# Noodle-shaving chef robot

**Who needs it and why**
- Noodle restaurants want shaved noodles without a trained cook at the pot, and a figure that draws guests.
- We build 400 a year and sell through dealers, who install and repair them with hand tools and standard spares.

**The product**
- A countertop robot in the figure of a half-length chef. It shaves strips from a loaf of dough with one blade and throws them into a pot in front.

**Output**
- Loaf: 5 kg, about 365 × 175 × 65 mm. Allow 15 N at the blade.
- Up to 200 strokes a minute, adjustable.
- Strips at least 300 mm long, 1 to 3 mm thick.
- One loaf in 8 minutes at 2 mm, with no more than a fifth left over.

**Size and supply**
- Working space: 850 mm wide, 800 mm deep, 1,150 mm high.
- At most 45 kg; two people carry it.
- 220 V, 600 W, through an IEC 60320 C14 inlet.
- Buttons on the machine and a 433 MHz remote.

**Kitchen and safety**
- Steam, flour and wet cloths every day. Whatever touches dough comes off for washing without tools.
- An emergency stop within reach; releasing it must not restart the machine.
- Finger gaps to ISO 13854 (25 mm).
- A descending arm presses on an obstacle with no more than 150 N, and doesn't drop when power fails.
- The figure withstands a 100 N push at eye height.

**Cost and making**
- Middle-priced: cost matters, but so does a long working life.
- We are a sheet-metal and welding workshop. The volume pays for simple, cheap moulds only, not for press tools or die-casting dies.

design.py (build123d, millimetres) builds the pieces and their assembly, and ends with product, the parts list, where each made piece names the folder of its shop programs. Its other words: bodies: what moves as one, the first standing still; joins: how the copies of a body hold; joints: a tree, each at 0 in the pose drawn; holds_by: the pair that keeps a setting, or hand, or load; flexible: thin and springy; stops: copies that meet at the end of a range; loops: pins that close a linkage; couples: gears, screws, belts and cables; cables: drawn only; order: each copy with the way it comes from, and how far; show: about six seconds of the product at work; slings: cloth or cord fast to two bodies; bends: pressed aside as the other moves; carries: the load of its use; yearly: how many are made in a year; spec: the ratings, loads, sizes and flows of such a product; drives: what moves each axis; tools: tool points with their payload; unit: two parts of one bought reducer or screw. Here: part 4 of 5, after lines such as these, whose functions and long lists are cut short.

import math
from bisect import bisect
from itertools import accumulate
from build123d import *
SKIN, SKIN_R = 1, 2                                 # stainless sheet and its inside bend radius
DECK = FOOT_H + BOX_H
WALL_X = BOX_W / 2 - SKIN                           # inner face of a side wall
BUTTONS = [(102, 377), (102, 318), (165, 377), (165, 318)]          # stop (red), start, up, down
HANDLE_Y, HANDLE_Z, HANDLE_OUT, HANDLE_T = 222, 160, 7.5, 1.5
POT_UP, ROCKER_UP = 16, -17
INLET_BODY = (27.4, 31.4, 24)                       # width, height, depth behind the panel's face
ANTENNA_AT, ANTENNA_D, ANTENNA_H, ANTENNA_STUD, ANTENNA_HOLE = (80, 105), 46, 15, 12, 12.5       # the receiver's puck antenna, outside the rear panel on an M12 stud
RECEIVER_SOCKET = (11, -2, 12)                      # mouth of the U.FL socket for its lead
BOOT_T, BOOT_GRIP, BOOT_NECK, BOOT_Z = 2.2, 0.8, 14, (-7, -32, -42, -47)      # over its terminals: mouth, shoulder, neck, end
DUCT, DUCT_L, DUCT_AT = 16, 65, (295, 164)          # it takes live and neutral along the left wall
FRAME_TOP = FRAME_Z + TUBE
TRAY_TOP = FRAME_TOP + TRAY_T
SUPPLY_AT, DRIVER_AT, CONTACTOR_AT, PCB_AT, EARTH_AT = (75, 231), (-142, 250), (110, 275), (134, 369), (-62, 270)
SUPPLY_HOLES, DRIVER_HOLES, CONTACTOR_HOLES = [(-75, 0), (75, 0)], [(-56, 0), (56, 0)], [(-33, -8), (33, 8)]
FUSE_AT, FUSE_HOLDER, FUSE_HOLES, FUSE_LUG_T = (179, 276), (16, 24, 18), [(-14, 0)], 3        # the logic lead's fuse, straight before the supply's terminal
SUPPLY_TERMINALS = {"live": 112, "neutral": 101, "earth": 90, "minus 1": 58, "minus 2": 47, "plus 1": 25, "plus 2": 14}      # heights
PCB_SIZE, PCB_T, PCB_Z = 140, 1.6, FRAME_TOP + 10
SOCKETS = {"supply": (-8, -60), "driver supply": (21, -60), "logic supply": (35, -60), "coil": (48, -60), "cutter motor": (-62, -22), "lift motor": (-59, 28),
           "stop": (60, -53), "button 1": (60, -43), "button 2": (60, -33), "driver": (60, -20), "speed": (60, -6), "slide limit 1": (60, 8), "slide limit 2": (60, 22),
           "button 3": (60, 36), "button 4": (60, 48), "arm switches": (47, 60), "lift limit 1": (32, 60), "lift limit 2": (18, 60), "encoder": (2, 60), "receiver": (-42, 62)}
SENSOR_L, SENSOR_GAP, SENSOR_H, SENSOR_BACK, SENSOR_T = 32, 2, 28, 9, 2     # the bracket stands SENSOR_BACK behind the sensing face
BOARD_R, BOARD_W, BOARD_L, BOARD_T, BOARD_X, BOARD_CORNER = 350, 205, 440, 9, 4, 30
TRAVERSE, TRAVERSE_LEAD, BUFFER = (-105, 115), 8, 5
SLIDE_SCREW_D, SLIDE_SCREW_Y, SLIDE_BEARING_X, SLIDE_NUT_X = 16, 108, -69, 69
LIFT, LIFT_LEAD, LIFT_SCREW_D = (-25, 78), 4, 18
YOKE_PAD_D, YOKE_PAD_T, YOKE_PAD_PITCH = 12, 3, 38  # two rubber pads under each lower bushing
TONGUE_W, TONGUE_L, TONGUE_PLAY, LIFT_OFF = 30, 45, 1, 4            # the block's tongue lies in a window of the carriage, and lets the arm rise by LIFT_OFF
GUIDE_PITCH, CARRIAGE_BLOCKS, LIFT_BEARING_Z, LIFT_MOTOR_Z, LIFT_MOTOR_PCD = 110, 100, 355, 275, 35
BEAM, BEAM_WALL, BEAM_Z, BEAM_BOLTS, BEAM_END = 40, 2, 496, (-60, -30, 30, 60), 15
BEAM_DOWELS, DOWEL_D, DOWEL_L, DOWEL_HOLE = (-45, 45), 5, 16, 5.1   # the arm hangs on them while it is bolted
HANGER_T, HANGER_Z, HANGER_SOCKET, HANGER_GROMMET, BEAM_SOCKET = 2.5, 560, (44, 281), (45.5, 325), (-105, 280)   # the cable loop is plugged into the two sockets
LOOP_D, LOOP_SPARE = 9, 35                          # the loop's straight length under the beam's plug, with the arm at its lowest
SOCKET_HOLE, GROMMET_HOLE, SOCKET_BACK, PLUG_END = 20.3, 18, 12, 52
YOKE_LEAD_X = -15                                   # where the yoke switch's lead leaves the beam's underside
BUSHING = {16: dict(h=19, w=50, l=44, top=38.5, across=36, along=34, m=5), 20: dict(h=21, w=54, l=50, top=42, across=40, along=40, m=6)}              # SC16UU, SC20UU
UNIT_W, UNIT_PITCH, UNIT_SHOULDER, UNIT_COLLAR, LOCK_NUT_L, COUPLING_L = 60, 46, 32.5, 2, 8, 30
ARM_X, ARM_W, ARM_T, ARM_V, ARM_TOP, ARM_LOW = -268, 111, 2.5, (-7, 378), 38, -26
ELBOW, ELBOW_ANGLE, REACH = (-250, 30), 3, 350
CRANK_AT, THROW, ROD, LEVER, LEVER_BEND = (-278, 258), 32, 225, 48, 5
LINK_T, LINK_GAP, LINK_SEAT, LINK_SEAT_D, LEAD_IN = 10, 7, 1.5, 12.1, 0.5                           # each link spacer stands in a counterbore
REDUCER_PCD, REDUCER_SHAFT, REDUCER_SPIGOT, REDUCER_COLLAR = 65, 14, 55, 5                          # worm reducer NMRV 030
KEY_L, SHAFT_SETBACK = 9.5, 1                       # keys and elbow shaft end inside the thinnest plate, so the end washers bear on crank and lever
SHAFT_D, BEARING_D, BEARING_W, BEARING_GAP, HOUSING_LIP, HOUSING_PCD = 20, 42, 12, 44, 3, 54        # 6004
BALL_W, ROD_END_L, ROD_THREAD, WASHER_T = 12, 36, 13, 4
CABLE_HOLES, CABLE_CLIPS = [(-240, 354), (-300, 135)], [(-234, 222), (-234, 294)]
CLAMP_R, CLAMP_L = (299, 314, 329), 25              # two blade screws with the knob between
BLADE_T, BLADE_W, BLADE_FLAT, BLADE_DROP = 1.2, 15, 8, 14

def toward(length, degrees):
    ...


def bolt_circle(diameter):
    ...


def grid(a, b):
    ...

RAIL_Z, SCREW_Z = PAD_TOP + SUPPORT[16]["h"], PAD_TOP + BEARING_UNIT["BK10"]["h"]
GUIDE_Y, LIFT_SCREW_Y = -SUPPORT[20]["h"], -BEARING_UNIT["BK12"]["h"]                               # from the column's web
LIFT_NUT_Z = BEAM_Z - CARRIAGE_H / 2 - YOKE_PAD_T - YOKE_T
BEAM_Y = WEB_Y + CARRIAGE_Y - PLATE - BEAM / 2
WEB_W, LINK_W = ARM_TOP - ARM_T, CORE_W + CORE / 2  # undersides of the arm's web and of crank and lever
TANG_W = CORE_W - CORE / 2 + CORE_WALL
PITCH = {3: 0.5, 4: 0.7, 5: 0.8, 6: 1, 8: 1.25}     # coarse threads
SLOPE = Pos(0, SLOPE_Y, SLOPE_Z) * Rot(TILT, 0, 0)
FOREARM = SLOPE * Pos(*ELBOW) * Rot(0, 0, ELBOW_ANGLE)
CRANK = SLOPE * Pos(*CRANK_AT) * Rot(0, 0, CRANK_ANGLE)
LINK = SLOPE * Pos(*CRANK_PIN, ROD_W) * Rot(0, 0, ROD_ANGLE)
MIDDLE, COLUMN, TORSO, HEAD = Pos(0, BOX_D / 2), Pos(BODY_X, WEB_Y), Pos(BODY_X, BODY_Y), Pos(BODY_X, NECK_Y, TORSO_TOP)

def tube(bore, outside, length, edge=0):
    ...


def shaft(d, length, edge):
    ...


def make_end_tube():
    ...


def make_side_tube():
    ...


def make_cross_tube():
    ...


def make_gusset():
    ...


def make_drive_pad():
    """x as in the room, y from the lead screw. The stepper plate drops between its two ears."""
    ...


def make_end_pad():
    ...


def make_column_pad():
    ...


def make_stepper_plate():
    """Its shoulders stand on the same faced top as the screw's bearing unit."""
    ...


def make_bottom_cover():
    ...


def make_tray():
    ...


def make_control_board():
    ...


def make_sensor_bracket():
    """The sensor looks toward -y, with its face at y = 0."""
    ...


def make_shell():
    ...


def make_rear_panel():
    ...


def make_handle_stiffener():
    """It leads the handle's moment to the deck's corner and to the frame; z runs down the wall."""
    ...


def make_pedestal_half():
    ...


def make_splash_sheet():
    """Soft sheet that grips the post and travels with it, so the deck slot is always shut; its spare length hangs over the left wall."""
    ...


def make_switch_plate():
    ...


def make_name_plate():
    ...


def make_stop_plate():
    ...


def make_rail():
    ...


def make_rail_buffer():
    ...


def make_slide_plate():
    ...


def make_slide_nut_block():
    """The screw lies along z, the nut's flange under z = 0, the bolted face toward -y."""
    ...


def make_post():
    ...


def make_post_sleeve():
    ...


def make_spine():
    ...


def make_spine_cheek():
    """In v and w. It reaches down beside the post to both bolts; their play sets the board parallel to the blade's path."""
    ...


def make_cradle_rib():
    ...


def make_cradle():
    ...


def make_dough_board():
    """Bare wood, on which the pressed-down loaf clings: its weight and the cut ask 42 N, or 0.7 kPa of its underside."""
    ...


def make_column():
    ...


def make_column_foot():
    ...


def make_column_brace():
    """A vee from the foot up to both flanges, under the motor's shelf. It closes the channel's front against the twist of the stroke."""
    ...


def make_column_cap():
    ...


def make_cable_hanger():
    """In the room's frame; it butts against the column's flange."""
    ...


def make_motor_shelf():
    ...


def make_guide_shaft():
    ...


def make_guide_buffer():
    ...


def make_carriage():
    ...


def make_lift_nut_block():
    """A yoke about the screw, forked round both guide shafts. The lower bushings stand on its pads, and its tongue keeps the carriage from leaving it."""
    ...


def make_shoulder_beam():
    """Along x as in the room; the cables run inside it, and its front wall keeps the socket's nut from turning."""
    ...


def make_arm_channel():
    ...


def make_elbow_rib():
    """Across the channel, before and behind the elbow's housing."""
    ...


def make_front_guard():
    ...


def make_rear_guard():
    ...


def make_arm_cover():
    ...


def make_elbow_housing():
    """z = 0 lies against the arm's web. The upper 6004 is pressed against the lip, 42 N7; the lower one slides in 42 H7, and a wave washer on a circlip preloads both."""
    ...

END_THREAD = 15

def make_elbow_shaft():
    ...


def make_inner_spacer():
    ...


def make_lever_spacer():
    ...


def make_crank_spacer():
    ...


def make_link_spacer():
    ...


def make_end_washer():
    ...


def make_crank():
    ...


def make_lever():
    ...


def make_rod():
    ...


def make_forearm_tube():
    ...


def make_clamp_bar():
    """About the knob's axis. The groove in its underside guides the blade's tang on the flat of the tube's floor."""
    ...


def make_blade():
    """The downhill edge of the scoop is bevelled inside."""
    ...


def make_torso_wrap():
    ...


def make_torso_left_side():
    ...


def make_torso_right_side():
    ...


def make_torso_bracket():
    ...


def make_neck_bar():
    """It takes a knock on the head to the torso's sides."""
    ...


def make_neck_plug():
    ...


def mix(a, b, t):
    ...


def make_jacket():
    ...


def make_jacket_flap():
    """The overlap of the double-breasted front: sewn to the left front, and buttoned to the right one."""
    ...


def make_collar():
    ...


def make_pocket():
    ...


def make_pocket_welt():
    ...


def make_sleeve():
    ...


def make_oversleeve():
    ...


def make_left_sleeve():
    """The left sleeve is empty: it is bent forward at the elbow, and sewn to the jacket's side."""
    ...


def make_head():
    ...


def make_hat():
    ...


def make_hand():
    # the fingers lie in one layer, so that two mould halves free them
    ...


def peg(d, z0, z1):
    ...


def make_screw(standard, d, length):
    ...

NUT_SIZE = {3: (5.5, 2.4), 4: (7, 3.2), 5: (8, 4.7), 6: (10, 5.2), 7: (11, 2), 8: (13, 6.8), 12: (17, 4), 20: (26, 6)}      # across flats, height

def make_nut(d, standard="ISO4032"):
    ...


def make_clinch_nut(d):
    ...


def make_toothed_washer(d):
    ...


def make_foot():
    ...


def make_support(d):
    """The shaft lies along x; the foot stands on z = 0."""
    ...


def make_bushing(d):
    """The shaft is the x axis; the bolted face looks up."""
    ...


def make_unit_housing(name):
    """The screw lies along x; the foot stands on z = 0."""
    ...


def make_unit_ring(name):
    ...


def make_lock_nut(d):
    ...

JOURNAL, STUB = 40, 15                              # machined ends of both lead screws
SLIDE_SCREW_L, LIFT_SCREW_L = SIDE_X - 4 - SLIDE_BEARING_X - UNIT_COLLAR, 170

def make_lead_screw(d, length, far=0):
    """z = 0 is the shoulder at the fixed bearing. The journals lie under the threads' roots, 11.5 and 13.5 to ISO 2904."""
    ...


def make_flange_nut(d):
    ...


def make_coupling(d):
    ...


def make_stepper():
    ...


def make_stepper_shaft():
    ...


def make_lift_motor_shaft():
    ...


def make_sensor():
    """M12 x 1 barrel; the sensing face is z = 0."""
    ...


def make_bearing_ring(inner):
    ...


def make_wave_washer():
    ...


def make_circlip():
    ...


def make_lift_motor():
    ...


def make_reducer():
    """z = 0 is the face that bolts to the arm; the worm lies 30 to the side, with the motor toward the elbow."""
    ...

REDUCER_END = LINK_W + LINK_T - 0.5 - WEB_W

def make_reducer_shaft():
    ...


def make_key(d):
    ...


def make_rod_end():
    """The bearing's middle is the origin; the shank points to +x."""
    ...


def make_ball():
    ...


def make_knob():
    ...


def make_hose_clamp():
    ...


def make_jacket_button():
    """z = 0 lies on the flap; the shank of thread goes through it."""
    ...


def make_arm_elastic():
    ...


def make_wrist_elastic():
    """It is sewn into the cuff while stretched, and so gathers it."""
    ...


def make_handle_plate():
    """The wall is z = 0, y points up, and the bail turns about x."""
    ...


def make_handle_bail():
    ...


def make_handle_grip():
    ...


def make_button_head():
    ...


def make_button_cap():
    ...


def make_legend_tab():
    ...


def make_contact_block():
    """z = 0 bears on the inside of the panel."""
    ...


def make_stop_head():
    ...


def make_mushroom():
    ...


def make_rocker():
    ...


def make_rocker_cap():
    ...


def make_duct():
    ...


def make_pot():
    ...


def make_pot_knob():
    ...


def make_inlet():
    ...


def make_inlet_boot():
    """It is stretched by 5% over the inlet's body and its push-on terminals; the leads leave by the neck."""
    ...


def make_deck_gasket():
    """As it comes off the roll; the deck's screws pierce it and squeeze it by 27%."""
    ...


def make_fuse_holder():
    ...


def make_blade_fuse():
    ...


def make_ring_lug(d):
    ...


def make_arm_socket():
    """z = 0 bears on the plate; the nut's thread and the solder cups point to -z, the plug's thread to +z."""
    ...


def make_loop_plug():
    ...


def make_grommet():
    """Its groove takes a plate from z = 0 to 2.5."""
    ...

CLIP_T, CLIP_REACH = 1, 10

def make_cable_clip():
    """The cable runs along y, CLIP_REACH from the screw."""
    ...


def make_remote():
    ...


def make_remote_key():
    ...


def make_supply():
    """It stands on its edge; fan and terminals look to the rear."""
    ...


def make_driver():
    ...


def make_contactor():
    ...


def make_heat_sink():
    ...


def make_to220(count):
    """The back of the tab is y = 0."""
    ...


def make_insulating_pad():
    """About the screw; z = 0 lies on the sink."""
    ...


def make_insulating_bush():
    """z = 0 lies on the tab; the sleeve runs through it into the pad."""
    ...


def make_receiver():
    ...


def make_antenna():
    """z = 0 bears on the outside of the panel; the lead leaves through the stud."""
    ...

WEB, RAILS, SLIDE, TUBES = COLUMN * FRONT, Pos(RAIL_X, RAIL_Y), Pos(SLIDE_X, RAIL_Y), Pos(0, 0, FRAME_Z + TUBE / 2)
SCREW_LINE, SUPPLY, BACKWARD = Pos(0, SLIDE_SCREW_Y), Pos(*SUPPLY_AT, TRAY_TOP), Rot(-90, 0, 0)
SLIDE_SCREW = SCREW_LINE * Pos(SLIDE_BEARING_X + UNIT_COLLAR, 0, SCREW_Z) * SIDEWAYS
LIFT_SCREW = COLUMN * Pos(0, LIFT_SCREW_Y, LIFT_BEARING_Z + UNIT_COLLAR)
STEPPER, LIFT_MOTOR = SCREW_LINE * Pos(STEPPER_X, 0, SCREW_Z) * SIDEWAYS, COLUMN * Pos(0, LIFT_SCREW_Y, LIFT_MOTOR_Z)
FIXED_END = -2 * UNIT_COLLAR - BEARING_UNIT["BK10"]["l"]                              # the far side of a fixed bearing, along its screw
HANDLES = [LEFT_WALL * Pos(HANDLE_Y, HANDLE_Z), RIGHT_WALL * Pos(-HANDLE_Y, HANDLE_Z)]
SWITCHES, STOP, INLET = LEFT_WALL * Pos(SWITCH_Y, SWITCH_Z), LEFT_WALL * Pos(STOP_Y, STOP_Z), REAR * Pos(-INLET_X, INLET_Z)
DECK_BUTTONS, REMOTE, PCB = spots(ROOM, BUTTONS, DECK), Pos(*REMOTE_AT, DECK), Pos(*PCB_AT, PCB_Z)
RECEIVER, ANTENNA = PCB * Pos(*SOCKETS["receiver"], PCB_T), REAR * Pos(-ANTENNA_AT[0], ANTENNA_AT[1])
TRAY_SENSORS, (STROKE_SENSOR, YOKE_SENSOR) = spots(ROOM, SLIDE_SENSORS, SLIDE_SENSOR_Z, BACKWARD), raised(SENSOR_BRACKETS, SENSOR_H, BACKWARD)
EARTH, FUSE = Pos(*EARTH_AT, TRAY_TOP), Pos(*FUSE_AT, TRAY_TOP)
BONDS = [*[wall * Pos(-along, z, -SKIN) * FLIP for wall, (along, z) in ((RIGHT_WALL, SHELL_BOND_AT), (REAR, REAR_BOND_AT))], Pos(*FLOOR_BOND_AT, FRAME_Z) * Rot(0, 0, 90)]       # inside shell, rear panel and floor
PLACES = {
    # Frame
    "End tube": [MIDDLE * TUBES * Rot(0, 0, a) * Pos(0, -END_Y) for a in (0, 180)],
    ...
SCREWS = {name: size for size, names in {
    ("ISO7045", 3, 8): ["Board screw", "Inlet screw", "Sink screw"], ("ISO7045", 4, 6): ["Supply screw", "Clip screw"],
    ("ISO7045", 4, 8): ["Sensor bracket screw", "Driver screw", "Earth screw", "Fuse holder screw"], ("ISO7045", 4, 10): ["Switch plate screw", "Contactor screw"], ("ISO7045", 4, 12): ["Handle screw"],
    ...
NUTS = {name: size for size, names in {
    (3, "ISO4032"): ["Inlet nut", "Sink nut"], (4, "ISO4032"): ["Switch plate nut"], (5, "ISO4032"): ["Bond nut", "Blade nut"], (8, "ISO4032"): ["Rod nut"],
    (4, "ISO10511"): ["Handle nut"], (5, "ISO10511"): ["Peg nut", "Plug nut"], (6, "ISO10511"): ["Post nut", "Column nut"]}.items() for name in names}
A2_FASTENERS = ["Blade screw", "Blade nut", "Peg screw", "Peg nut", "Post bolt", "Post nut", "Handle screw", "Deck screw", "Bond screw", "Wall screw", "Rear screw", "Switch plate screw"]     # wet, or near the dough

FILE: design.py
def placed(name, piece=None):
    if piece is None:
        piece = make_screw(*SCREWS[name]) if name in SCREWS else make_nut(*NUTS[name])
    return [at * piece for at in PLACES[name]]


if __name__ == "__main__":
    assembly = Compound(children=[
        *placed("End tube", make_end_tube()),  # End tube
        *placed("Side tube", make_side_tube()),  # Side tube
        *placed("Cross tube", make_cross_tube()),  # Cross tube
        *placed("Gusset", make_gusset()),  # Gusset
        *placed("Drive pad", make_drive_pad()),  # Drive pad
        *placed("End pad", make_end_pad()),  # End pad
        *placed("Column pad", make_column_pad()),  # Column pad
        *placed("Stepper plate", make_stepper_plate()),  # Stepper plate
        *placed("Bottom cover", make_bottom_cover()),  # Bottom cover
        *placed("Foot", make_foot()),  # Foot
        *placed("Floor screw"),  # Floor screw
        *placed("Rail", make_rail()),  # Rail
        *placed("Rail support", make_support(16)),  # Rail support
        *placed("Rail support screw"),  # Rail support screw
        *placed("Rail buffer", make_rail_buffer()),  # Rail buffer
        *placed("Rail bushing", make_bushing(16)),  # Rail bushing
        *placed("Slide lead screw", make_lead_screw(SLIDE_SCREW_D, SLIDE_SCREW_L, 10)),  # Slide lead screw
        *placed("Slide nut", make_flange_nut(SLIDE_SCREW_D)),  # Slide nut
        *placed("Slide nut block", make_slide_nut_block()),  # Slide nut block
        *placed("Slide flange screw"),  # Slide flange screw
        *placed("Slide bearing unit", make_unit_housing("BK10")),  # Slide bearing unit
        *placed("Slide bearing", make_unit_ring("BK10")),  # Slide bearing
        *placed("Tail bearing unit", make_unit_housing("BF10")),  # Tail bearing unit
        *placed("Tail bearing", make_unit_ring("BF10")),  # Tail bearing
        *placed("Slide unit screw"),  # Slide unit screw
        *placed("Slide lock nut", make_lock_nut(10)),  # Slide lock nut
        *placed("Slide coupling", make_coupling(8)),  # Slide coupling
        *placed("Stepper", make_stepper()),  # Stepper
        *placed("Stepper shaft", make_stepper_shaft()),  # Stepper shaft
        *placed("Stepper screw"),  # Stepper screw
        *placed("Slide plate", make_slide_plate()),  # Slide plate
        *placed("Slide screw"),  # Slide screw
        *placed("Post", make_post()),  # Post
        *placed("Spine", make_spine()),  # Spine
        *placed("Spine cheek", make_spine_cheek()),  # Spine cheek
        *placed("Cradle", make_cradle()),  # Cradle
        *placed("Dough board", make_dough_board()),  # Dough board
        *placed("Cradle rib", make_cradle_rib()),  # Cradle rib
        *placed("Post sleeve", make_post_sleeve()),  # Post sleeve
        *placed("Post bolt"),  # Post bolt
        *placed("Post nut"),  # Post nut
        *placed("Peg screw"),  # Peg screw
        *placed("Peg nut"),  # Peg nut
        *placed("Tray", make_tray()),  # Tray
        *placed("Tray screw"),  # Tray screw
        *placed("Tray nut", make_clinch_nut(4)),  # Tray nut
        *placed("Partition nut", make_clinch_nut(5)),  # Partition nut
        *placed("Power supply", make_supply()),  # Power supply
        *placed("Supply screw"),  # Supply screw
        *placed("Stepper driver", make_driver()),  # Stepper driver
        *placed("Driver screw"),  # Driver screw
        *placed("Contactor", make_contactor()),  # Contactor
        *placed("Contactor screw"),  # Contactor screw
        *placed("Fuse holder", make_fuse_holder()),  # Fuse holder
        *placed("Fuse holder screw"),  # Fuse holder screw
        *placed("Logic fuse", make_blade_fuse()),  # Logic fuse
        *placed("Standoff", tube(3, 4.2, PCB_Z - FRAME_TOP)),  # Standoff
        *placed("Control board", make_control_board()),  # Control board
        *placed("Board screw"),  # Board screw
        *placed("Radio receiver", make_receiver()),  # Radio receiver
        *placed("Antenna", make_antenna()),  # Antenna
        *placed("Antenna nut", make_nut(12)),  # Antenna nut
        *placed("Heat sink", make_heat_sink()),  # Heat sink
        *placed("Cutter transistor", make_to220(3)),  # Cutter transistor
        *placed("Cutter diode", make_to220(2)),  # Cutter diode
        *placed("Insulating pad", make_insulating_pad()),  # Insulating pad
        *placed("Insulating bush", make_insulating_bush()),  # Insulating bush
        *placed("Sink screw"),  # Sink screw
        *placed("Sink nut"),  # Sink nut
        *placed("Earth lug", make_ring_lug(4)),  # Earth lug
        *placed("Earth washer", make_toothed_washer(4)),  # Earth washer
        *placed("Earth screw"),  # Earth screw
        *placed("Sensor bracket", make_sensor_bracket()),  # Sensor bracket
        *placed("Sensor bracket screw"),  # Sensor bracket screw
        *placed("Proximity switch", make_sensor()),  # Proximity switch
        *placed("Sensor nut", make_nut(12)),  # Sensor nut
        *placed("Column foot", make_column_foot()),  # Column foot
        *placed("Column bolt"),  # Column bolt
        *placed("Column", make_column()),  # Column
        *placed("Column cap", make_column_cap()),  # Column cap
        *placed("Column brace", make_column_brace()),  # Column brace
        *placed("Motor shelf", make_motor_shelf()),  # Motor shelf
        *placed("Cable hanger", make_cable_hanger()),  # Cable hanger
        *placed("Column nut"),  # Column nut
        *placed("Bracket nut", make_clinch_nut(5)),  # Bracket nut
        *placed("Arm socket", make_arm_socket()),  # Arm socket
        *placed("Socket nut", make_nut(20)),  # Socket nut
        *placed("Loop plug", make_loop_plug()),  # Loop plug
        *placed("Grommet", make_grommet()),  # Grommet
        *placed("Lift motor", make_lift_motor()),  # Lift motor
        *placed("Lift motor shaft", make_lift_motor_shaft()),  # Lift motor shaft
        *placed("Lift motor screw"),  # Lift motor screw
        *placed("Lift lead screw", make_lead_screw(LIFT_SCREW_D, LIFT_SCREW_L)),  # Lift lead screw
        *placed("Lift nut", make_flange_nut(LIFT_SCREW_D)),  # Lift nut
        *placed("Lift nut block", make_lift_nut_block()),  # Lift nut block
        *placed("Lift flange screw"),  # Lift flange screw
        *placed("Yoke pad", peg(YOKE_PAD_D, 0, YOKE_PAD_T)),  # Yoke pad
        *placed("Lift bearing unit", make_unit_housing("BK12")),  # Lift bearing unit
        *placed("Lift bearing", make_unit_ring("BK12")),  # Lift bearing
        *placed("Lift unit screw"),  # Lift unit screw
        *placed("Lift lock nut", make_lock_nut(12)),  # Lift lock nut
        *placed("Lift coupling", make_coupling(10)),  # Lift coupling
        *placed("Guide shaft", make_guide_shaft()),  # Guide shaft
        *placed("Guide support", make_support(20)),  # Guide support
        *placed("Guide support screw"),  # Guide support screw
        *placed("Guide buffer", make_guide_buffer()),  # Guide buffer
        *placed("Guide bushing", make_bushing(20)),  # Guide bushing
        *placed("Carriage", make_carriage()),  # Carriage
        *placed("Carriage screw"),  # Carriage screw
        *placed("Beam dowel", shaft(DOWEL_D, DOWEL_L, LEAD_IN)),  # Beam dowel
        *placed("Shell", make_shell()),  # Shell
        *placed("Pedestal half", make_pedestal_half()),  # Pedestal half
        *placed("Rear panel", make_rear_panel()),  # Rear panel
        *placed("Deck gasket", make_deck_gasket()),  # Deck gasket
        *placed("Splash sheet", make_splash_sheet()),  # Splash sheet
        *placed("Wall screw"),  # Wall screw
        *placed("Rear screw"),  # Rear screw
        *placed("Deck screw"),  # Deck screw
        *placed("Clinch nut", make_clinch_nut(5)),  # Clinch nut
        *placed("Bond screw"),  # Bond screw
        *placed("Bond lug", make_ring_lug(5)),  # Bond lug
        *placed("Bond washer", make_toothed_washer(5)),  # Bond washer
        *placed("Bond nut"),  # Bond nut
        *placed("Handle plate", make_handle_plate()),  # Handle plate
        *placed("Handle bail", make_handle_bail()),  # Handle bail
        *placed("Handle grip", make_handle_grip()),  # Handle grip
        *placed("Handle stiffener", make_handle_stiffener()),  # Handle stiffener
        *placed("Handle screw"),  # Handle screw
        *placed("Handle nut"),  # Handle nut
        *placed("Legend tab", make_legend_tab()),  # Legend tab
        *placed("Contact block", make_contact_block()),  # Contact block
        *placed("Red button", make_button_head()),  # Red button
        *placed("Red cap", make_button_cap()),  # Red cap
        *placed("Green button", make_button_head()),  # Green button
        *placed("Green cap", make_button_cap()),  # Green cap
        *placed("Stop button", make_stop_head()),  # Stop button
        *placed("Mushroom", make_mushroom()),  # Mushroom
        *placed("Stop contact block", make_contact_block()),  # Stop contact block
        *placed("Switch plate", make_switch_plate()),  # Switch plate
        *placed("Switch plate screw"),  # Switch plate screw
        *placed("Switch plate nut"),  # Switch plate nut
        *placed("Mains switch", make_rocker()),  # Mains switch
        *placed("Rocker cap", make_rocker_cap()),  # Rocker cap
        *placed("Mains duct", make_duct()),  # Mains duct
        *placed("Speed potentiometer", make_pot()),  # Speed potentiometer
        *placed("Potentiometer nut", make_nut(7)),  # Potentiometer nut
        *placed("Speed knob", make_pot_knob()),  # Speed knob
        *placed("Mains inlet", make_inlet()),  # Mains inlet
        *placed("Inlet boot", make_inlet_boot()),  # Inlet boot
        *placed("Inlet screw"),  # Inlet screw
        *placed("Inlet nut"),  # Inlet nut
        *placed("Name plate", make_name_plate()),  # Name plate
        *placed("Stop plate", make_stop_plate()),  # Stop plate
        *placed("Remote", make_remote()),  # Remote
        *placed("Remote key", make_remote_key()),  # Remote key
        *placed("Shoulder beam", make_shoulder_beam()),  # Shoulder beam
        *placed("Beam bolt"),  # Beam bolt
        *placed("Arm channel", make_arm_channel()),  # Arm channel
        *placed("Arm cover", make_arm_cover()),  # Arm cover
        *placed("Cover screw"),  # Cover screw
        *placed("Arm nut", make_clinch_nut(4)),  # Arm nut
        *placed("Elbow rib", make_elbow_rib()),  # Elbow rib
        *placed("Front guard", make_front_guard()),  # Front guard
        *placed("Rear guard", make_rear_guard()),  # Rear guard
        *placed("Cable clip", make_cable_clip()),  # Cable clip
        *placed("Clip screw"),  # Clip screw
        *placed("Cutter motor", make_reducer()),  # Cutter motor
        *placed("Cutter motor shaft", make_reducer_shaft()),  # Cutter motor shaft
        *placed("Reducer screw"),  # Reducer screw
        *placed("Crank spacer", make_crank_spacer()),  # Crank spacer
        *placed("Crank key", make_key(REDUCER_SHAFT)),  # Crank key
        *placed("Crank", make_crank()),  # Crank
        *placed("Elbow housing", make_elbow_housing()),  # Elbow housing
        *placed("Housing screw"),  # Housing screw
        *placed("Elbow shaft", make_elbow_shaft()),  # Elbow shaft
        *placed("Bearing outer ring", make_bearing_ring(False)),  # Bearing outer ring
        *placed("Bearing inner ring", make_bearing_ring(True)),  # Bearing inner ring
        *placed("Wave washer", make_wave_washer()),  # Wave washer
        *placed("Circlip", make_circlip()),  # Circlip
        *placed("Inner spacer", make_inner_spacer()),  # Inner spacer
        *placed("Lever spacer", make_lever_spacer()),  # Lever spacer
        *placed("Lever key", make_key(SHAFT_D)),  # Lever key
        *placed("Lever", make_lever()),  # Lever
        *placed("Forearm tube", make_forearm_tube()),  # Forearm tube
        *placed("End washer", make_end_washer()),  # End washer
        *placed("End screw"),  # End screw
        *placed("Link spacer", make_link_spacer()),  # Link spacer
        *placed("Rod end ball", make_ball()),  # Rod end ball
        *placed("Link bolt"),  # Link bolt
        *placed("Rod", make_rod()),  # Rod
        *placed("Rod end", make_rod_end()),  # Rod end
        *placed("Rod nut"),  # Rod nut
        *placed("Hand", make_hand()),  # Hand
        *placed("Hose clamp", make_hose_clamp()),  # Hose clamp
        *placed("Blade", make_blade()),  # Blade
        *placed("Blade screw"),  # Blade screw
        *placed("Blade nut"),  # Blade nut
        *placed("Blade knob", make_knob()),  # Blade knob
        *placed("Clamp bar", make_clamp_bar()),  # Clamp bar
        *placed("Torso bracket", make_torso_bracket()),  # Torso bracket
        *placed("Torso bracket screw"),  # Torso bracket screw
        *placed("Torso wrap", make_torso_wrap()),  # Torso wrap
        *placed("Torso left side", make_torso_left_side()),  # Torso left side
        *placed("Torso right side", make_torso_right_side()),  # Torso right side
        *placed("Torso screw"),  # Torso screw
        *placed("Torso nut", make_clinch_nut(5)),  # Torso nut
        *placed("Neck bar", make_neck_bar()),  # Neck bar
        *placed("Neck plug", make_neck_plug()),  # Neck plug
        *placed("Plug bolt"),  # Plug bolt
        *placed("Plug nut"),  # Plug nut
        *placed("Head", make_head()),  # Head
        *placed("Neck screw"),  # Neck screw
        *placed("Hat", make_hat()),  # Hat
        *placed("Jacket", make_jacket()),  # Jacket
        *placed("Jacket flap", make_jacket_flap()),  # Jacket flap
        *placed("Collar", make_collar()),  # Collar
        *placed("Left sleeve", make_left_sleeve()),  # Left sleeve
        *placed("Right sleeve", make_sleeve()),  # Right sleeve
        *placed("Oversleeve", make_oversleeve()),  # Oversleeve
        *placed("Arm elastic", make_arm_elastic()),  # Arm elastic

        *placed("Wrist elastic", make_wrist_elastic()),  # Wrist elastic
        *placed("Pocket", make_pocket()),  # Pocket
        *placed("Pocket welt", make_pocket_welt()),  # Pocket welt
        *placed("Jacket button", make_jacket_button()),  # Jacket button
    ])


# ======== The product
def copies(*names):
    """All copies of each piece; a name with its number stands for itself."""
    return [copy for name in names for copy in ([f"{name}-{k + 1}" for k in range(len(PLACES[name]))] if name in PLACES else [name])]


def place_of(copy):
    name, _, number = copy.rpartition("-")
    return PLACES[name][int(number) - 1]


def point(frame, *at):
    return [round(c, 3) for c in (frame * Pos(*at)).position]


def heading(frame, way):
    return [round(c, 6) + 0 for c in (frame * Pos(*way)).position - frame.position]


def thread(male, d, z0, z1, pitch=None, at=((0, 0),)):
    return [{"male": male, "d": d, "pitch": pitch or PITCH[d], "from": [x, y, z0], "to": [x, y, z1]} for x, y in at]


def made(material, finish, *names):
    return {name: {"folder": name.lower().replace(" ", "_"), "material": material, "finish": finish} for name in names}


def bought(what, finish, grams, threads=()):
    return {"bought": what, "finish": finish, "grams": grams, **({"threads": threads} if threads else {})}


def grade(name):
    return {"material": STAINLESS, "finish": "stainless steel"} if name in A2_FASTENERS else {}


def joined(kind, first, *others):
    return [[copies(first)[0], other, kind] for other in copies(*others)]


def pairs(kind, first, second):
    """Joins the copies of two pieces in their order; one of the first may hold several of the second."""
    a, b = copies(first), copies(second)
    return [[a[k * len(a) // len(b)], other, kind] for k, other in enumerate(b)]


def put(way, travel, *names):
    """Steps in which each piece comes from a direction of the room."""
    return [{"put": copies(*([name] if isinstance(name, str) else name)), "from": list(way), "travel": travel} for name in names]


def fit(*names, travel=50):
    """Steps in which each copy comes along its own axis, as a screw or a nut does."""
    steps = []
    for name in names:
        ways = {copy: heading(place_of(copy), (0, 0, 1)) for copy in copies(*([name] if isinstance(name, str) else name))}
        for way in dict.fromkeys(map(tuple, ways.values())):
            steps.append({"put": [copy for copy in ways if tuple(ways[copy]) == way], "from": list(way), "travel": travel})
    return steps


def first(*names):
    return [{"put": copies(*names)}]


def group(name, steps, way=None, travel=None, path=None):
    return [{"group": name, "steps": steps}, {"put": ["@" + name], **({"path": path} if path else {"from": list(way), "travel": travel})}]


def worn(how, *names):
    return [{"put": copies(name), "in_place": how} for name in names]


def numbers(name, *which):
    return [f"{name}-{k}" for k in which]


def bond(k):
    return fit(*[f"Bond {part}-{k}" for part in ("screw", "lug", "washer", "nut")], travel=20)


def cable(d, colour, *points):
    """A point lies on the base unless it is given as (body, point)."""
    bodies, at = zip(*[p if isinstance(p[0], str) else ("base", p) for p in points])
    at = [Vector(*p) for p in at]
    legs = [(b - a).normalized() for a, b in zip(at, at[1:])]
    ways = [(a + b).normalized() for a, b in zip(legs[:1] + legs, legs + legs[-1:])]
    return {"d": d, "finish": colour + " plastic", "through": [[body, list(p), list(way)] for body, p, way in zip(bodies, at, ways)]}


def socket(name, rise=22, aside=0):
    """A lead that rises out of its plug on the control board."""
    x, y = SOCKETS[name]
    return [point(PCB, x + aside, y, PCB_T + z) for z in (6, 6 + rise)]


def on_arm(*points):
    return [("arm", point(SLOPE, *p)) for p in points]


def terminal(name, out=18):
    """A lead that leaves a terminal of the supply."""
    return [point(SUPPLY, 104, 6 + y, SUPPLY_TERMINALS[name]) for y in (0, out)]


def pole(x, y):
    """A lead that comes down into a terminal of the contactor."""
    return [point(Pos(*CONTACTOR_AT, TRAY_TOP), x, y, z) for z in (78, 58)]


def from_inlet(x, y):
    """A lead from a terminal of the inlet out through the boot's neck."""
    return [point(INLET, x, y, -INLET_BODY[2]), *[point(INLET, 0.35 * x, 0.35 * y, z) for z in (BOOT_Z[2], BOOT_Z[3] - 2)]]


def in_duct(up):
    return [(WALL_X - DUCT / 2, DUCT_AT[0] + y, DUCT_AT[1] + up) for y in (DUCT_L + 6, DUCT_L - 10, 10, -4)]


def to_hanger(k):
    """Up beside the column and over the hanger into its socket; k keeps two cables apart."""
    (x0, y0), (x1, y1) = HANGER_GROMMET, HANGER_SOCKET
    way = [(66, y0 + 12, 135), (x0 + 2, y0, 190), (x0, y0, 250), (x0, y0, 400), (x0, y0, HANGER_Z - 20), (x0, y0, HANGER_Z + 24), (x1, (y0 + y1) / 2, HANGER_Z + 48 + k), (x1, y1, HANGER_Z + 24),
           (x1, y1, HANGER_Z + SOCKET_BACK)]
    return [(x + k, y + k, z) for x, y, z in way]


def hanging_loop():
    """Down from the hanger's plug, under the yoke switch on a half circle of 8 diameters' radius, and up into the beam's."""
    radius, end = math.dist(HANGER_SOCKET, BEAM_SOCKET) / 2, BEAM_Z - BEAM / 2 - PLUG_END
    middle = end + LIFT[0] / 2 - LOOP_SPARE
    bend = [(*mix(HANGER_SOCKET, BEAM_SOCKET, (1 - c) / 2), middle - radius * s) for c, s in (toward(1, a) for a in range(0, 181, 15))]
    return [(*HANGER_SOCKET, HANGER_Z - PLUG_END), *[("arm", p) for p in (*bend, (*BEAM_SOCKET, end))]]


def to_antenna():
    """From the receiver to the antenna's stud; its bow lets the rear panel come back far enough to unplug it."""
    return [*[point(RECEIVER * Pos(*RECEIVER_SOCKET), *at) for at in ((0, 0, 0), (0, -8, 1), (-4, -22, 12))],
            *[point(ANTENNA, x, y, -ANTENNA_STUD - z) for x, y, z in ((-9, -11, 32), (-2, -2, 22), (0, 0, 10), (0, 0, 0))]]


def through_beam(k):
    """From the beam's socket to the top of the arm's web."""
    (x2, y2), x3 = BEAM_SOCKET, CABLE_HOLES[0][0]
    way = [(x2, y2, BEAM_Z - BEAM / 2 + SOCKET_BACK), (x2 - 5, y2, BEAM_Z + 3), (x2 - 22, y2 + k / 2, BEAM_Z + 10), (x2 - 45, y2 + k / 2, BEAM_Z + 10),
           (x3 + 36, BEAM_Y + k / 2, BEAM_Z - 8), (x3 + 9, BEAM_Y + k / 2, BEAM_Z - 1), (x3, BEAM_Y, BEAM_Z + BEAM / 2 - 1)]
    apart = lambda points: [(x + k, y + k, z) for x, y, z in points]
    return [*[("arm", p) for p in apart(way)], *on_arm(*apart([(*CABLE_HOLES[0], WEB_W + 1)]))]


def to_yoke_switch():
    """From the beam's socket out through its underside, and from below into the switch."""
    (x, y), (x3, y3, z3) = BEAM_SOCKET, point(YOKE_SENSOR, 0, 0, SENSOR_L)
    way = [(x + 4, y + 3, BEAM_Z - BEAM / 2 + SOCKET_BACK), (x + 16, y + 3, BEAM_Z + 8), (YOKE_LEAD_X - 30, BEAM_Y, BEAM_Z + 10), (YOKE_LEAD_X - 6, BEAM_Y, BEAM_Z + 2), (YOKE_LEAD_X, BEAM_Y, BEAM_Z - BEAM / 2),
           (YOKE_LEAD_X, BEAM_Y, BEAM_Z - BEAM), (YOKE_LEAD_X, y3, z3 - 10), ((YOKE_LEAD_X + x3) / 2, y3, z3 - 32), (x3, y3, z3 - 10), (x3, y3, z3)]
    return [("arm", p) for p in way]


def through_clips(above=0):
    return [(x + CLIP_REACH, v + along, ARM_TOP + 4.25 + above) for x, v in CABLE_CLIPS[::-1] for along in (8, -8)]


X, Y, Z, NORMAL = (1, 0, 0), (0, 1, 0), (0, 0, 1), heading(SLOPE, (0, 0, 1))
FROM_RIGHT, FROM_FRONT, FROM_BELOW, UNDER_ARM = (-1, 0, 0), (0, -1, 0), (0, 0, -1), heading(SLOPE, (0, 0, -1))
ALONG_FOREARM, ALONG_ROD = heading(FOREARM, X), heading(LINK, X)
STEEL, STAINLESS, ALUMINIUM = "mild steel S235", "stainless steel 304", "aluminium 6061-T6"
WHITE, BLUE = "#f1f0f6 fabric", "#86b0dc fabric"
SLIDE_SET, LIFT_SET = "lead screw Tr16x8 P4 with bronze flange nut, ends machined", "lead screw Tr18x4 with bronze flange nut, end machined"
STEPPER_NAME, LIFT_MOTOR_NAME = "stepper motor NEMA 23, 1.2 N m, 2.8 A", "planetary gear motor 24 V 60 W 225 rpm with Hall encoder"
CUTTER_MOTOR_NAME, HANDLE_NAME = "worm gear motor 24 V 120 W, NMRV 030, 15:1, 200 rpm, with thermal cut-out and XT30 socket", "folding chest handle, stainless"
ROD_END_NAME = "rod end BRF 8 with sealed self-aligning ball bearing, M8 female"
OPERATOR_THREAD, BLOCK_THREAD = thread(True, 22, 0, -18, 1.5), thread(False, 22, 0, -8, 1.5)
HANDLE_AXES = [(point(h, 0, 0, HANDLE_OUT), heading(h, (-1, 0, 0))) for h in HANDLES]

product = {
    "name": "Noodle shaving chef robot",
    "yearly": 400,
    "pieces": {
        **made(STEEL, "dark grey paint", "End tube", "Side tube", "Cross tube", "Gusset", "Drive pad", "End pad", "Column pad", "Stepper plate",
               "Column foot", "Column", "Column cap", "Motor shelf", "Cable hanger", "Shoulder beam", "Arm channel", "Elbow rib", "Front guard", "Rear guard"),
        **made(STEEL, "zinc steel", "Carriage", "Sensor bracket", "Crank", "Rod", "End washer", "Link spacer", "Crank spacer", "Lever spacer", "Inner spacer"),
        **made(STAINLESS, "stainless steel", "Bottom cover", "Shell", "Rear panel", "Pedestal half", "Slide plate", "Post", "Post sleeve", "Spine", "Spine cheek", "Cradle", "Cradle rib",
               "Lever", "Forearm tube", "Clamp bar"),
        **made("aluminium 5052-H32", "aluminium", "Tray", "Handle stiffener", "Arm cover", "Torso bracket", "Torso wrap", "Torso left side", "Torso right side", "Neck bar", "Lift nut block"),
        **made(ALUMINIUM, "aluminium", "Slide nut block", "Elbow housing"),
        **made("hardened shaft steel", "steel", "Rail", "Guide shaft"), **made("steel C45", "steel", "Elbow shaft"), **made("stainless steel 420", "stainless steel", "Blade"),
        **made("FR4", "green plastic", "Control board"), **made("rubber NBR", "black rubber", "Rail buffer", "Guide buffer"),
        **made("plywood", "maple", "Dough board"), **made("HDPE", "white plastic", "Neck plug"), "Splash sheet": {**made("PVC", "clear", "Splash sheet")["Splash sheet"], "flexible": True},
        **made("PC", "#1c1c20 plastic", "Switch plate"), **made("aluminium 5052-H32", "black paint", "Name plate", "Stop plate"),
        **made("PVC", "#eebfa5 plastic", "Head"), **made("foam", "#efe3ae plastic", "Hand"),
        **made("fabric", WHITE, "Jacket", "Jacket flap", "Left sleeve", "Right sleeve", "Pocket", "Hat"), **made("fabric", BLUE, "Collar", "Pocket welt", "Oversleeve"),
        **made(STEEL, "dark grey paint", "Column brace"),
        **{name: {"bought": f"{standard} {'M' * (standard != 'TAPPING')}{d}x{length}", **grade(name)} for name, (standard, d, length) in SCREWS.items()},
        **{name: {"bought": f"{standard} M{d}", **grade(name)} for name, (d, standard) in NUTS.items()},
        **{name: {"bought": f"CLINCH M{d}"} for name, d in {"Partition nut": 5, "Torso nut": 5, "Bracket nut": 5, "Tray nut": 4, "Arm nut": 4}.items()},
        "Clinch nut": {"bought": "CLINCH M5", "material": "stainless steel 420", "finish": "stainless steel"},      # the hardened kind, made for stainless sheet
        "Standoff": {"bought": "STANDOFF M3x10"}, "Mains switch": {"bought": "SWITCH rocker"}, "Beam dowel": {"bought": f"ISO2338 {DOWEL_D}x{DOWEL_L}"},
        "Bearing outer ring": {"bought": "BEARING 6004"}, "Bearing inner ring": {"bought": "BEARING 6004"},
        "Wave washer": bought("wave washer 34 x 41 for a 6004, 3.5 high when free, 150 N at 2", "blackened steel", 2),
        "Circlip": {**bought("circlip DIN 472 42 x 1.75", "blackened steel", 5), "material": "spring steel"},
        "Foot": bought("rubber foot 34 x 15 with M8 stud", "black rubber", 25, thread(True, 8, 0, 10)),
        "Rail support": bought("shaft support SK16 with clamp screw", "aluminium", 40), "Guide support": bought("shaft support SK20 with clamp screw", "aluminium", 70),
        "Rail bushing": bought("linear ball bushing block SC16UU", "aluminium", 200, thread(False, 5, BUSHING[16]["h"], BUSHING[16]["h"] - 12, at=grid(BUSHING[16]["along"], BUSHING[16]["across"]))),
        "Guide bushing": bought("linear ball bushing block SC20UU", "aluminium", 270, thread(False, 6, BUSHING[20]["h"], BUSHING[20]["h"] - 12, at=grid(BUSHING[20]["along"], BUSHING[20]["across"]))),
        "Slide lead screw": bought(SLIDE_SET, "steel", 370, thread(True, 10, -JOURNAL, FIXED_END + 2, 1)), "Slide nut": bought(SLIDE_SET, "bronze", 170),
        "Lift lead screw": bought(LIFT_SET, "steel", 315, thread(True, 12, -JOURNAL, FIXED_END + 2, 1)), "Lift nut": bought(LIFT_SET, "bronze", 160),
        "Slide lock nut": bought("bearing lock nut M10x1", "blackened steel", 13, thread(False, 10, 0, LOCK_NUT_L, 1)),
        "Lift lock nut": bought("bearing lock nut M12x1", "blackened steel", 15, thread(False, 12, 0, LOCK_NUT_L, 1)),
        "Slide bearing unit": bought("fixed bearing unit BK10", "blackened steel", 350), "Slide bearing": bought("fixed bearing unit BK10", "steel", 35),
        "Tail bearing unit": bought("floating bearing unit BF10", "blackened steel", 280), "Tail bearing": bought("floating bearing unit BF10", "steel", 8),
        "Lift bearing unit": bought("fixed bearing unit BK12", "blackened steel", 370), "Lift bearing": bought("fixed bearing unit BK12", "steel", 40),
        "Slide coupling": bought("clamp coupling 25 x 30, bores 8", "aluminium", 35), "Lift coupling": bought("clamp coupling 25 x 30, bores 10", "aluminium", 33),
        "Stepper": bought(STEPPER_NAME, "black paint", 660), "Stepper shaft": bought(STEPPER_NAME, "steel", 24),
        "Lift motor": bought(LIFT_MOTOR_NAME, "steel", 850, thread(False, 4, 0, -9, at=bolt_circle(LIFT_MOTOR_PCD))), "Lift motor shaft": bought(LIFT_MOTOR_NAME, "steel", 33),
        "Cutter motor": bought(CUTTER_MOTOR_NAME, "grey paint", 2400, thread(False, 6, 0, -11, at=bolt_circle(REDUCER_PCD))),
        "Cutter motor shaft": bought(CUTTER_MOTOR_NAME, "steel", 115, thread(False, 5, REDUCER_END, REDUCER_END - END_THREAD)),
        "Crank key": bought(f"parallel key DIN 6885 B 5x5x{KEY_L}, cut to length", "steel", 2), "Lever key": bought(f"parallel key DIN 6885 B 6x6x{KEY_L}, cut to length", "steel", 3),
        "Rod end": bought(ROD_END_NAME, "zinc steel", 38, [{"male": False, "d": 8, "pitch": PITCH[8], "from": [ROD_END_L, 0, 0], "to": [ROD_END_L - 17, 0, 0]}]),
        "Rod end ball": bought(ROD_END_NAME, "steel", 9),
        "Blade knob": bought("fluted knob with M5x25 stud", "white plastic", 9, thread(True, 5, 0, -CLAMP_L)), "Hose clamp": bought("worm drive hose clamp 32-50", "stainless steel", 17),
        "Handle plate": bought(HANDLE_NAME, "stainless steel", 70), "Handle bail": bought(HANDLE_NAME, "stainless steel", 55), "Handle grip": bought(HANDLE_NAME, "black rubber", 12),
        "Red button": bought("push button operator 22 mm, red", "chrome", 20, OPERATOR_THREAD), "Red cap": bought("push button operator 22 mm, red", "#d8302a plastic", 3),
        "Green button": bought("push button operator 22 mm, green", "chrome", 20, OPERATOR_THREAD), "Green cap": bought("push button operator 22 mm, green", "#12905a plastic", 3),
        "Legend tab": bought("legend holder 22 mm", "black plastic", 3), "Contact block": bought("contact block 1 NO with mounting nut", "black plastic", 25, BLOCK_THREAD),
        "Stop button": bought("emergency stop operator 22 mm, twist to release", "chrome", 35, OPERATOR_THREAD),
        "Mushroom": bought("emergency stop operator 22 mm, twist to release", "#d8302a plastic", 12),
        "Stop contact block": bought("contact block 1 NC with mounting nut", "black plastic", 25, BLOCK_THREAD),
        "Speed potentiometer": bought("potentiometer 10 k, 16 mm", "steel", 7, thread(True, 7, 0, 7, 0.75)), "Speed knob": bought("push-on knob for 6 mm knurled shaft", "black plastic", 3),
        "Potentiometer nut": bought("panel nut M7x0.75", "zinc steel", 1, thread(False, 7, 0, NUT_SIZE[7][1], 0.75)),
        "Mains inlet": bought("mains inlet IEC C14 250 V 10 A with fuse T6.3A", "black plastic", 18),
        "Power supply": bought("enclosed power supply 230 V to 24 V 25 A 600 W with fan and terminal cover", "aluminium", 950, thread(False, 4, 0, 6, at=SUPPLY_HOLES)),
        "Stepper driver": bought("stepper driver DM542, 24 V, 4.2 A", "black paint", 280), "Contactor": bought("contactor 25 A, 24 V DC coil, 1 NO auxiliary", "grey plastic", 370),
        "Heat sink": bought("heat sink SK 104, 38 high, 11 K/W, with solder pins", "black paint", 18),
        "Cutter transistor": bought("MOSFET IRLZ44N, TO-220", "black plastic", 2), "Cutter diode": bought("Schottky diode MBR1660, TO-220", "black plastic", 2),
        "Insulating pad": {**bought("thermal insulating pad TO-220, 13 x 19 x 0.3, 0.5 K/W", "grey plastic", 0.1), "material": "silicone"},
        "Insulating bush": {**bought("insulating shoulder bush TO-220, M3", "white plastic", 0.1), "material": "PPS-GF40"},
        "Fuse holder": bought("chassis holder for a mini blade fuse, 30 A, with 2.5 mm2 leads", "black plastic", 9), "Logic fuse": bought("mini blade fuse 2 A 32 V", "grey plastic", 0.5),
        "Inlet boot": {**bought("push-on insulating boot for a fused C14 inlet, 250 V", "black rubber", 9), "material": "TPE"},
        "Deck gasket": {**bought("self-adhesive closed-cell EPDM foam tape 20 x 3", "black rubber", 4), "material": "foam"},
        "Yoke pad": {**bought("self-adhesive rubber bumper 12 x 3, 65 Shore A", "black rubber", 0.4), "material": "rubber NBR"},
        "Mains duct": bought("self-adhesive PVC trunking 16 x 16", "white plastic", 9), "Rocker cap": {**bought("push-on splash cap 21 x 15", "clear", 2), "material": "silicone"},
        "Radio receiver": bought("radio receiver module 433 MHz, 5 V, with U.FL socket", "green plastic", 3),
        "Antenna": bought("puck antenna 433 MHz, 46 x 15, M12x1 stud, coaxial lead with U.FL plug", "black plastic", 35, thread(True, 12, 0, -ANTENNA_STUD, 1)),
        "Antenna nut": bought("thin panel nut M12x1", "chrome", 4, thread(False, 12, 0, NUT_SIZE[12][1], 1)),
        "Remote": bought("radio remote 433 MHz, four keys", "white plastic", 40), "Remote key": bought("radio remote 433 MHz, four keys", "#8a8a92 plastic", 0.3),
        "Proximity switch": bought("inductive proximity switch M12, 4 mm on all metals, NPN, normally closed, 24 V, plug-in lead", "chrome", 22, thread(True, 12, 0, SENSOR_L, 1)),
        "Sensor nut": bought("thin sensor nut M12x1", "chrome", 4, thread(False, 12, 0, NUT_SIZE[12][1], 1)),
        "Arm socket": bought("keyed round panel socket, 2 poles 30 A and 4 poles 5 A", "black plastic", 14, thread(True, 20, 0, -9, 1.5) + thread(True, 20, 4, 14, 1.5)),
        "Loop plug": bought("keyed round cable plug with cord grip, 2 poles 30 A and 4 poles 5 A", "black plastic", 24, thread(False, 20, 4, 14, 1.5)),
        "Socket nut": bought("lock nut M20x1.5", "black plastic", 2, thread(False, 20, 0, NUT_SIZE[20][1], 1.5)),
        "Arm elastic": {**bought("elastic tape 7 mm, a ring of 400 when slack", BLUE, 3), "material": "rubber"},
        "Wrist elastic": {**bought("elastic tape 7 mm, a ring of 95 when slack, stretches to 270", BLUE, 1), "material": "rubber"},
        "Grommet": bought("rubber grommet for an 18 mm hole", "black rubber", 2), "Cable clip": bought("nylon P-clip 6.5 mm", "black plastic", 1),
        "Earth washer": bought("toothed lock washer DIN 6797 A 4.3", "zinc steel", 0.1), "Bond washer": bought("toothed lock washer DIN 6797 A 5.3", "zinc steel", 0.2),
        "Earth lug": bought("ring terminal M4", "tin", 1), "Bond lug": bought("ring terminal M5", "tin", 1), "Jacket button": bought("four-hole button 19 mm", "#ead9b4 plastic", 1)},
    "bodies": {
        "base": copies("End tube"),
        "slide": copies("Rail bushing", "Slide nut", "Slide nut block", "Slide flange screw", "Slide plate", "Slide screw", "Post", "Post sleeve", "Spine", "Spine cheek", "Cradle", "Cradle rib",
                        "Post bolt", "Post nut", "Peg screw", "Peg nut", "Dough board", "Splash sheet"),
        "slide spindle": copies("Slide lead screw", "Slide bearing", "Tail bearing", "Slide lock nut", "Slide coupling", "Stepper shaft"),
        "lift spindle": copies("Lift lead screw", "Lift bearing", "Lift lock nut", "Lift coupling", "Lift motor shaft"),
        "yoke": copies("Lift nut block", "Lift nut", "Lift flange screw", "Yoke pad"),
        "arm": copies("Guide bushing", "Carriage", "Carriage screw", "Beam dowel", "Shoulder beam", "Beam bolt", "Arm channel", "Arm cover", "Cover screw",
                      "Cutter motor", "Reducer screw", "Elbow housing", "Housing screw", "Bearing outer ring", "Wave washer", "Circlip", "Sensor bracket", *numbers("Proximity switch", 3, 6),
                      "Sensor bracket screw", *numbers("Sensor nut", 5, 6, 11, 12), "Elbow rib", "Front guard", "Rear guard", "Arm nut", "Cable clip", "Clip screw",
                      "Arm socket-2", "Socket nut-2", "Loop plug-2", *numbers("Grommet", 2, 3, 4, 6), "Right sleeve", "Oversleeve", "Arm elastic"),
        "crank": copies("Cutter motor shaft", "Crank spacer", "Crank key", "Crank", "End washer-1", "End screw-1", "Link spacer-1", "Rod end ball-1", "Link bolt-1"),
        "rod": copies("Rod", "Rod end", "Rod nut"),
        "forearm": copies("Elbow shaft", "Bearing inner ring", "Inner spacer", "Lever spacer", "Lever key", "Lever", "Forearm tube", "End washer-2", "End screw-2", "Link spacer-2",
                          "Rod end ball-2", "Link bolt-2", "Hand", "Hose clamp", "Wrist elastic", "Clamp bar", "Blade", "Blade screw", "Blade nut", "Blade knob"),
        "left bail": ["Handle bail-1", "Handle grip-1"], "right bail": ["Handle bail-2", "Handle grip-2"]},
    "joins": [
        # MIG welds on the mild steel
        *joined("weld", "End tube-1", "Side tube", "Gusset-1", "Gusset-2", "Drive pad"), *joined("weld", "End tube-2", "Side tube", "Gusset-3", "Gusset-4", "Column pad"),
        *joined("weld", "Side tube-1", "Cross tube", "Gusset-2", "Gusset-3", "End pad"), *joined("weld", "Side tube-2", "Cross tube", "Gusset-1", "Gusset-4"),
        *joined("weld", "Cross tube-1", "Drive pad"), *joined("weld", "Cross tube-2", "Column pad"), *joined("weld", "Drive pad", "Stepper plate"),
        *joined("weld", "Column", "Column foot", "Column cap", "Motor shelf", "Cable hanger"), *joined("weld", "Arm channel", "Shoulder beam", "Elbow rib", "Front guard", "Rear guard"),
        *joined("weld", "Column brace", "Column foot", "Column", "Motor shelf"),
        # TIG welds on the stainless steel and the aluminium; those round the post's sleeves are dressed flush with their ends
        *joined("weld", "Shell", "Pedestal half"), *joined("weld", "Pedestal half-1", "Pedestal half-2"), *joined("weld", "Post", "Slide plate", "Post sleeve"),
        *joined("weld", "Cradle", "Spine", "Cradle rib"), *joined("weld", "Spine", "Cradle rib", "Spine cheek"),
        *joined("weld", "Forearm tube", "Lever", "Clamp bar"), *joined("weld", "Torso wrap", "Torso left side", "Torso right side"), *joined("weld", "Neck bar", "Torso left side", "Torso right side"),
        *pairs("clamp", "Rail", "Rail support"), *pairs("clamp", "Guide shaft", "Guide support"), *pairs("press", "Rail", "Rail buffer"), *pairs("press", "Guide shaft", "Guide buffer"),
        *joined("clamp", "Slide coupling", "Slide lead screw", "Stepper shaft"), *joined("clamp", "Lift coupling", "Lift lead screw", "Lift motor shaft"),
        *joined("press", "Slide lead screw", "Tail bearing"), *joined("press", "Elbow shaft", "Bearing inner ring"), *joined("clamp", "Hose clamp", "Hand", "Forearm tube"),
        *joined("press", "Tray", "Standoff", "Tray nut", "Partition nut"), *joined("press", "Rear panel", "Clinch nut"), *joined("solder", "Control board", "Radio receiver", "Heat sink", "Cutter transistor", "Cutter diode"),
        *joined("press", "Torso bracket-1", "Torso nut-1", "Torso nut-3"), *joined("press", "Torso bracket-2", "Torso nut-2", "Torso nut-4"),
        *joined("press", "Column", "Bracket nut"), *joined("press", "Arm channel", "Arm nut"), *joined("press", "Carriage", "Beam dowel"),
        *joined("press", "Elbow housing", "Bearing outer ring-2"), *joined("snap", "Elbow housing", "Circlip"),
        *joined("snap", "Switch plate", "Mains switch"), *joined("press", "Mains switch", "Rocker cap"), *joined("press", "Speed potentiometer", "Speed knob"),
        *joined("press", "Post", "Splash sheet"), *joined("press", "Hand", "Wrist elastic"), *joined("press", "Mains inlet", "Inlet boot"), *joined("press", "Fuse holder", "Logic fuse"),
        *joined("glue", "Rear panel", "Deck gasket"), *joined("glue", "Lift nut block", "Yoke pad"),
        *joined("glue", "Shell", "Name plate", "Stop plate", "Mains duct"),           # with double-sided tape
        ["Remote-1", "Shell-1", "rests"], ["Dough board-1", "Cradle-1", "rests"],     # the two pegs take the board's downhill load; it lifts off for loading and washing
        ["Jacket-1", "Torso wrap-1", "rests"], ["Hat-1", "Head-1", "rests"],
        *joined("sew", "Jacket", "Jacket flap", "Collar", "Left sleeve", "Right sleeve", "Pocket", "Jacket button"), *joined("sew", "Pocket", "Pocket welt"), *joined("sew", "Oversleeve", "Arm elastic", "Wrist elastic")],
    "joints": [
        {"name": "lift", "type": "slide", "on": "base", "moves": "yoke", "at": point(COLUMN, 0, GUIDE_Y, LIFT_NUT_Z), "axis": Z, "range": LIFT},
        {"name": "lift-off", "type": "slide", "on": "yoke", "moves": "arm", "at": point(COLUMN, 0, GUIDE_Y, BEAM_Z), "axis": Z, "range": [0, LIFT_OFF]},    # its weight keeps the arm on the yoke
        {"name": "lift spindle", "type": "hinge", "on": "base", "moves": "lift spindle", "at": point(LIFT_SCREW, 0, 0), "axis": Z},
        {"name": "crank", "type": "hinge", "on": "arm", "moves": "crank", "at": point(CRANK, 0, 0, WEB_W), "axis": NORMAL},
        {"name": "rod", "type": "hinge", "on": "crank", "moves": "rod", "at": point(LINK, 0, 0), "axis": NORMAL},       # a ball end that works as a hinge
        {"name": "elbow", "type": "hinge", "on": "arm", "moves": "forearm", "at": point(FOREARM, 0, 0), "axis": NORMAL},
        {"name": "traverse", "type": "slide", "on": "base", "moves": "slide", "at": point(RAILS, 0, 0, RAIL_Z), "axis": X, "range": TRAVERSE},
        {"name": "slide spindle", "type": "hinge", "on": "base", "moves": "slide spindle", "at": point(SLIDE_SCREW, 0, 0), "axis": X},
        *[{"name": side + " handle", "type": "hinge", "on": "base", "moves": side + " bail", "at": at, "axis": axis, "range": [0, 90], "holds_by": "hand"}
          for side, (at, axis) in zip(("left", "right"), HANDLE_AXES)]],
    "loops": [{"between": ["rod", "forearm"], "type": "ball", "at": point(LINK, ROD, 0), "axis": NORMAL}],
    "couples": [{"follows": "lift spindle", "drive": "lift", "ratio": -360 / LIFT_LEAD, "between": ["Lift lead screw-1", "Lift nut-1"], "unit": True},
                {"follows": "slide spindle", "drive": "traverse", "ratio": -360 / TRAVERSE_LEAD, "between": ["Slide lead screw-1", "Slide nut-1"], "unit": True}],
    "stops": [{"joint": "lift", "at": LIFT[0], "between": ["Lift nut block-1", "Guide buffer-1"]}, {"joint": "lift", "at": LIFT[1], "between": ["Guide bushing-2", "Guide buffer-2"]},
              {"joint": "lift-off", "at": 0, "between": ["Guide bushing-1", "Yoke pad-1"]}, {"joint": "lift-off", "at": LIFT_OFF, "between": ["Carriage-1", "Lift nut block-1"]},
              *[{"joint": "traverse", "at": TRAVERSE[k], "between": [f"Rail bushing-{k + 1}", f"Rail buffer-{k + 1}"]} for k in (0, 1)],
              *[{"joint": side + " handle", "at": 90, "between": [f"Handle bail-{k}", f"Handle plate-{k}"]} for k, side in ((1, "left"), (2, "right"))]],
    "slings": [["Right sleeve-1", "base", "arm"], ["Oversleeve-1", "arm", "forearm"]],
    "bends": [["Splash sheet-1", "Shell-1"]],       # the soft sheet's overhang is drawn up over the deck's edge as the post moves away
    # The crank swings the forearm from +32 to -52 degrees, 200 times a minute, at up to 5 m/s. With 15 N on the blade it asks 2.5 N m rms and 5.9 at most.
    # The loaf, 5 kg, is 365 x 175 x 65 and lies along the board's inner edge, down to its lower end: the blade runs out past that end on every layer,
    # and each layer starts at the inner edge, so that the forearm passes over cut dough only. The stroke switch starts the board's step of 4,
    # which takes the 0.06 s that the blade is past the loaf's upper end. The lower limit switch leaves 11 between blade and board.
    # Downward the arm presses with its own weight, 100 N: what holds it up parts it from the yoke, and after 2 the yoke switch stops the lift.
    # The yoke's tongue catches it after 4, so it can fall no further: 0.4 J, which the pads take with 1.3 kN.
    "drives": [{"joint": "lift", "by": ["Lift motor-1", "Lift motor shaft-1"], "rated": 1000, "peak": 2000, "speed": 15},         # 1.9 N m on a screw that locks itself
               {"joint": "crank", "by": ["Cutter motor-1", "Cutter motor shaft-1"], "rated": 4.3, "peak": 9, "speed": 1200},      # 200 strokes a minute
               {"joint": "traverse", "by": ["Stepper-1", "Stepper shaft-1"], "rated": 150, "peak": 400, "speed": 140}],
    "tools": [{"on": "Blade-1", "at": point(FOREARM, REACH, 0, TANG_W - BLADE_DROP), "payload_kg": 1.5},
              {"on": "Dough board-1", "at": point(SLOPE, BOARD_X + BOARD_W / 2, 0), "payload_kg": 5}],
    "carries": [{"on": ["Dough board-1"], "newtons": 50}],
    # Mains, 220 V 3 A: inlet with its fuse, live through the mains switch, to the supply; sleeved cores in a duct of their own, 10 or more from every low-voltage lead.
    # Earth goes to tray, supply, shell, rear panel and floor, and to the supply's minus.
    # Switched 24 V, 25 A, through the contactor to the control board. The three peaks add up to 22.2 A:
    #   cutter motor 6.5 A, limited to 13.6 A (15 A fuse, 30 A brake relay, PWM switch on a heat sink); the controller stops it after 1 s over 6.5 A or without a stroke, its cut-out when it is hot;
    #   lift motor 3.3 A, limited to 6.6 A (7.5 A fuse, two reversing relays, PWM switch); stepper driver 2 A (4 A fuse).
    # 24 V, 1.1 A, unswitched: the six proximity switches, the 5 V converter and the stop circuit. A 2 A fuse at the supply's terminal guards its lead and 3 A plug; it returns by the heavy minus.
    # The yoke switch lies in the coil circuit of the down relay, which it drops without the controller; that reads it too, ends the cut and raises the arm.
    # 5 V, 0.5 A: controller, gate driver, current limits, encoder, potentiometer, receiver and the driver's step inputs.
    # The steel box shields the receiver, so a coaxial lead joins it to an antenna outside the rear panel.
    # Plugs of unlike voltage are of unlike series: JST VH for the logic supply and the contactor, XH for 24 V signals, PH for 5 V signals; no two power plugs are alike.
    # Within a series each socket lacks pins at which its plug is stopped, in a pattern of its own; signal plugs have six ways, two of them stopped.
    # Stop circuit: mushroom and red button, both break contacts, then start with the contactor's auxiliary contact across it, feed the coils of contactor and relays.
    # Either stop thus cuts the drives and brakes both motors without the controller. That can drop the contactor, but only the start button pulls it in; a second press starts the cut.
    "cables": [
        cable(4, "brown", *from_inlet(-8, 6), (207, 384, 160), *in_duct(3), (220, 283, 150), (219, 283, 108), (209, 294, 93), point(SWITCHES, 0, ROCKER_UP + 3, -13)),
        cable(4, "brown", *terminal("live"), (194, 270, 142), (200, 281, 102), (204, 298, 86), point(SWITCHES, 0, ROCKER_UP - 3, -13)),
        cable(4, "blue", *from_inlet(8, 6), (202, 382, 155), *in_duct(-3), (208, 280, 160), (186, 270, 148), *terminal("neutral")[::-1]),
        cable(2.5, "#9ac437", *from_inlet(0, -8), (180, 389, 143), (148, 388, 143), (133, 370, 148), (132, 300, 150), (60, 272, 130), (-24, 270, 84), (-32, 270, 54), point(EARTH, 18, 0, 2)),
        cable(2.5, "#9ac437", point(EARTH, 14, 0, 4), (-46, 268, 76), (-20, 262, 140), (140, 260, 142), *terminal("earth")[::-1]),
        cable(2.5, "#9ac437", *terminal("minus 1", 10), (179, 253, 116), *terminal("earth", 10)[::-1]),
        cable(2.5, "#9ac437", point(EARTH, 11, 0, 4), (-54, 268, 80), (-96, 270, 126), (-186, 284, 132), (-206, 330, 112), (-216, 366, 124), (-224, 388, 148), point(BONDS[0], 18, 0, 2)),
        cable(2.5, "#9ac437", *from_inlet(0, -8), (180, 393, 144), (164, 402, 143), (96, 420, 146), (84, 438, 150), point(BONDS[1], 18, 0, 2)),
        cable(2.5, "#9ac437", point(EARTH, 16, 0, 4), (-50, 272, 76), (-90, 268, 96), (-186, 268, 100), (-192, 330, 96), (-190, 382, 60), (-190, 378, 26), point(BONDS[2], 18, 0, 2)),
        cable(4.5, "red", *terminal("plus 1"), (156, 262, 92), (144, 262, 122), *pole(21, -13)),
        cable(4.5, "red", *socket("supply", aside=3.6), (122, 304, 126), (102, 272, 136), *pole(-21, -13)),
        cable(4.5, "black", *socket("supply", aside=-3.6), (140, 306, 100), (164, 284, 96), *terminal("minus 2")[::-1]),
        cable(4.5, "red", *terminal("plus 2"), point(FUSE, 0, -FUSE_HOLDER[1] / 2, SUPPLY_TERMINALS["plus 2"])),
        cable(4, "red", *socket("logic supply"), (174, 297, 93), *[point(FUSE, 0, 8, FUSE_HOLDER[2] + up) for up in (20, 0)]),
        cable(4, "grey", *socket("coil"), (166, 298, 112), (144, 289, 126), *pole(21, 13)),
        cable(4, "grey", *socket("stop"), (172, 330, 108), (168, 348, 123), point(STOP, 0, 0, -SKIN - 44)),
        *[cable(3.5, "grey", *socket(f"button {k + 1}"), ((x + 190) / 2 - 10, y + 20, 102), (x, y, 132), (x, y, DECK - SKIN - 44)) for k, (x, y) in enumerate(BUTTONS)],
        cable(3.5, "grey", *socket("speed"), (190, 336, 96), (194, 320, 116), (206, 310, 123), point(SWITCHES, 0, POT_UP, -9)),
        cable(5, "black", *socket("driver supply"), (130, 312, 112), (40, 298, 112), (-90, 284, 104), (-115, 283, 86), (-117, 283, TRAY_TOP + 22)),
        cable(4.5, "grey", *socket("driver"), (160, 330, 118), (40, 296, 122), (-150, 284, 108), (-177, 283, 88), (-179, 283, TRAY_TOP + 22)),
        cable(5, "black", (-145, 283, TRAY_TOP + 22), (-146, 280, 90), (-172, 244, 138), (-180, 220, 148), (-180, 196, 148), (-184, 172, 110), (-185, 156, 74), point(STEPPER, 28.2, 0, -40)),
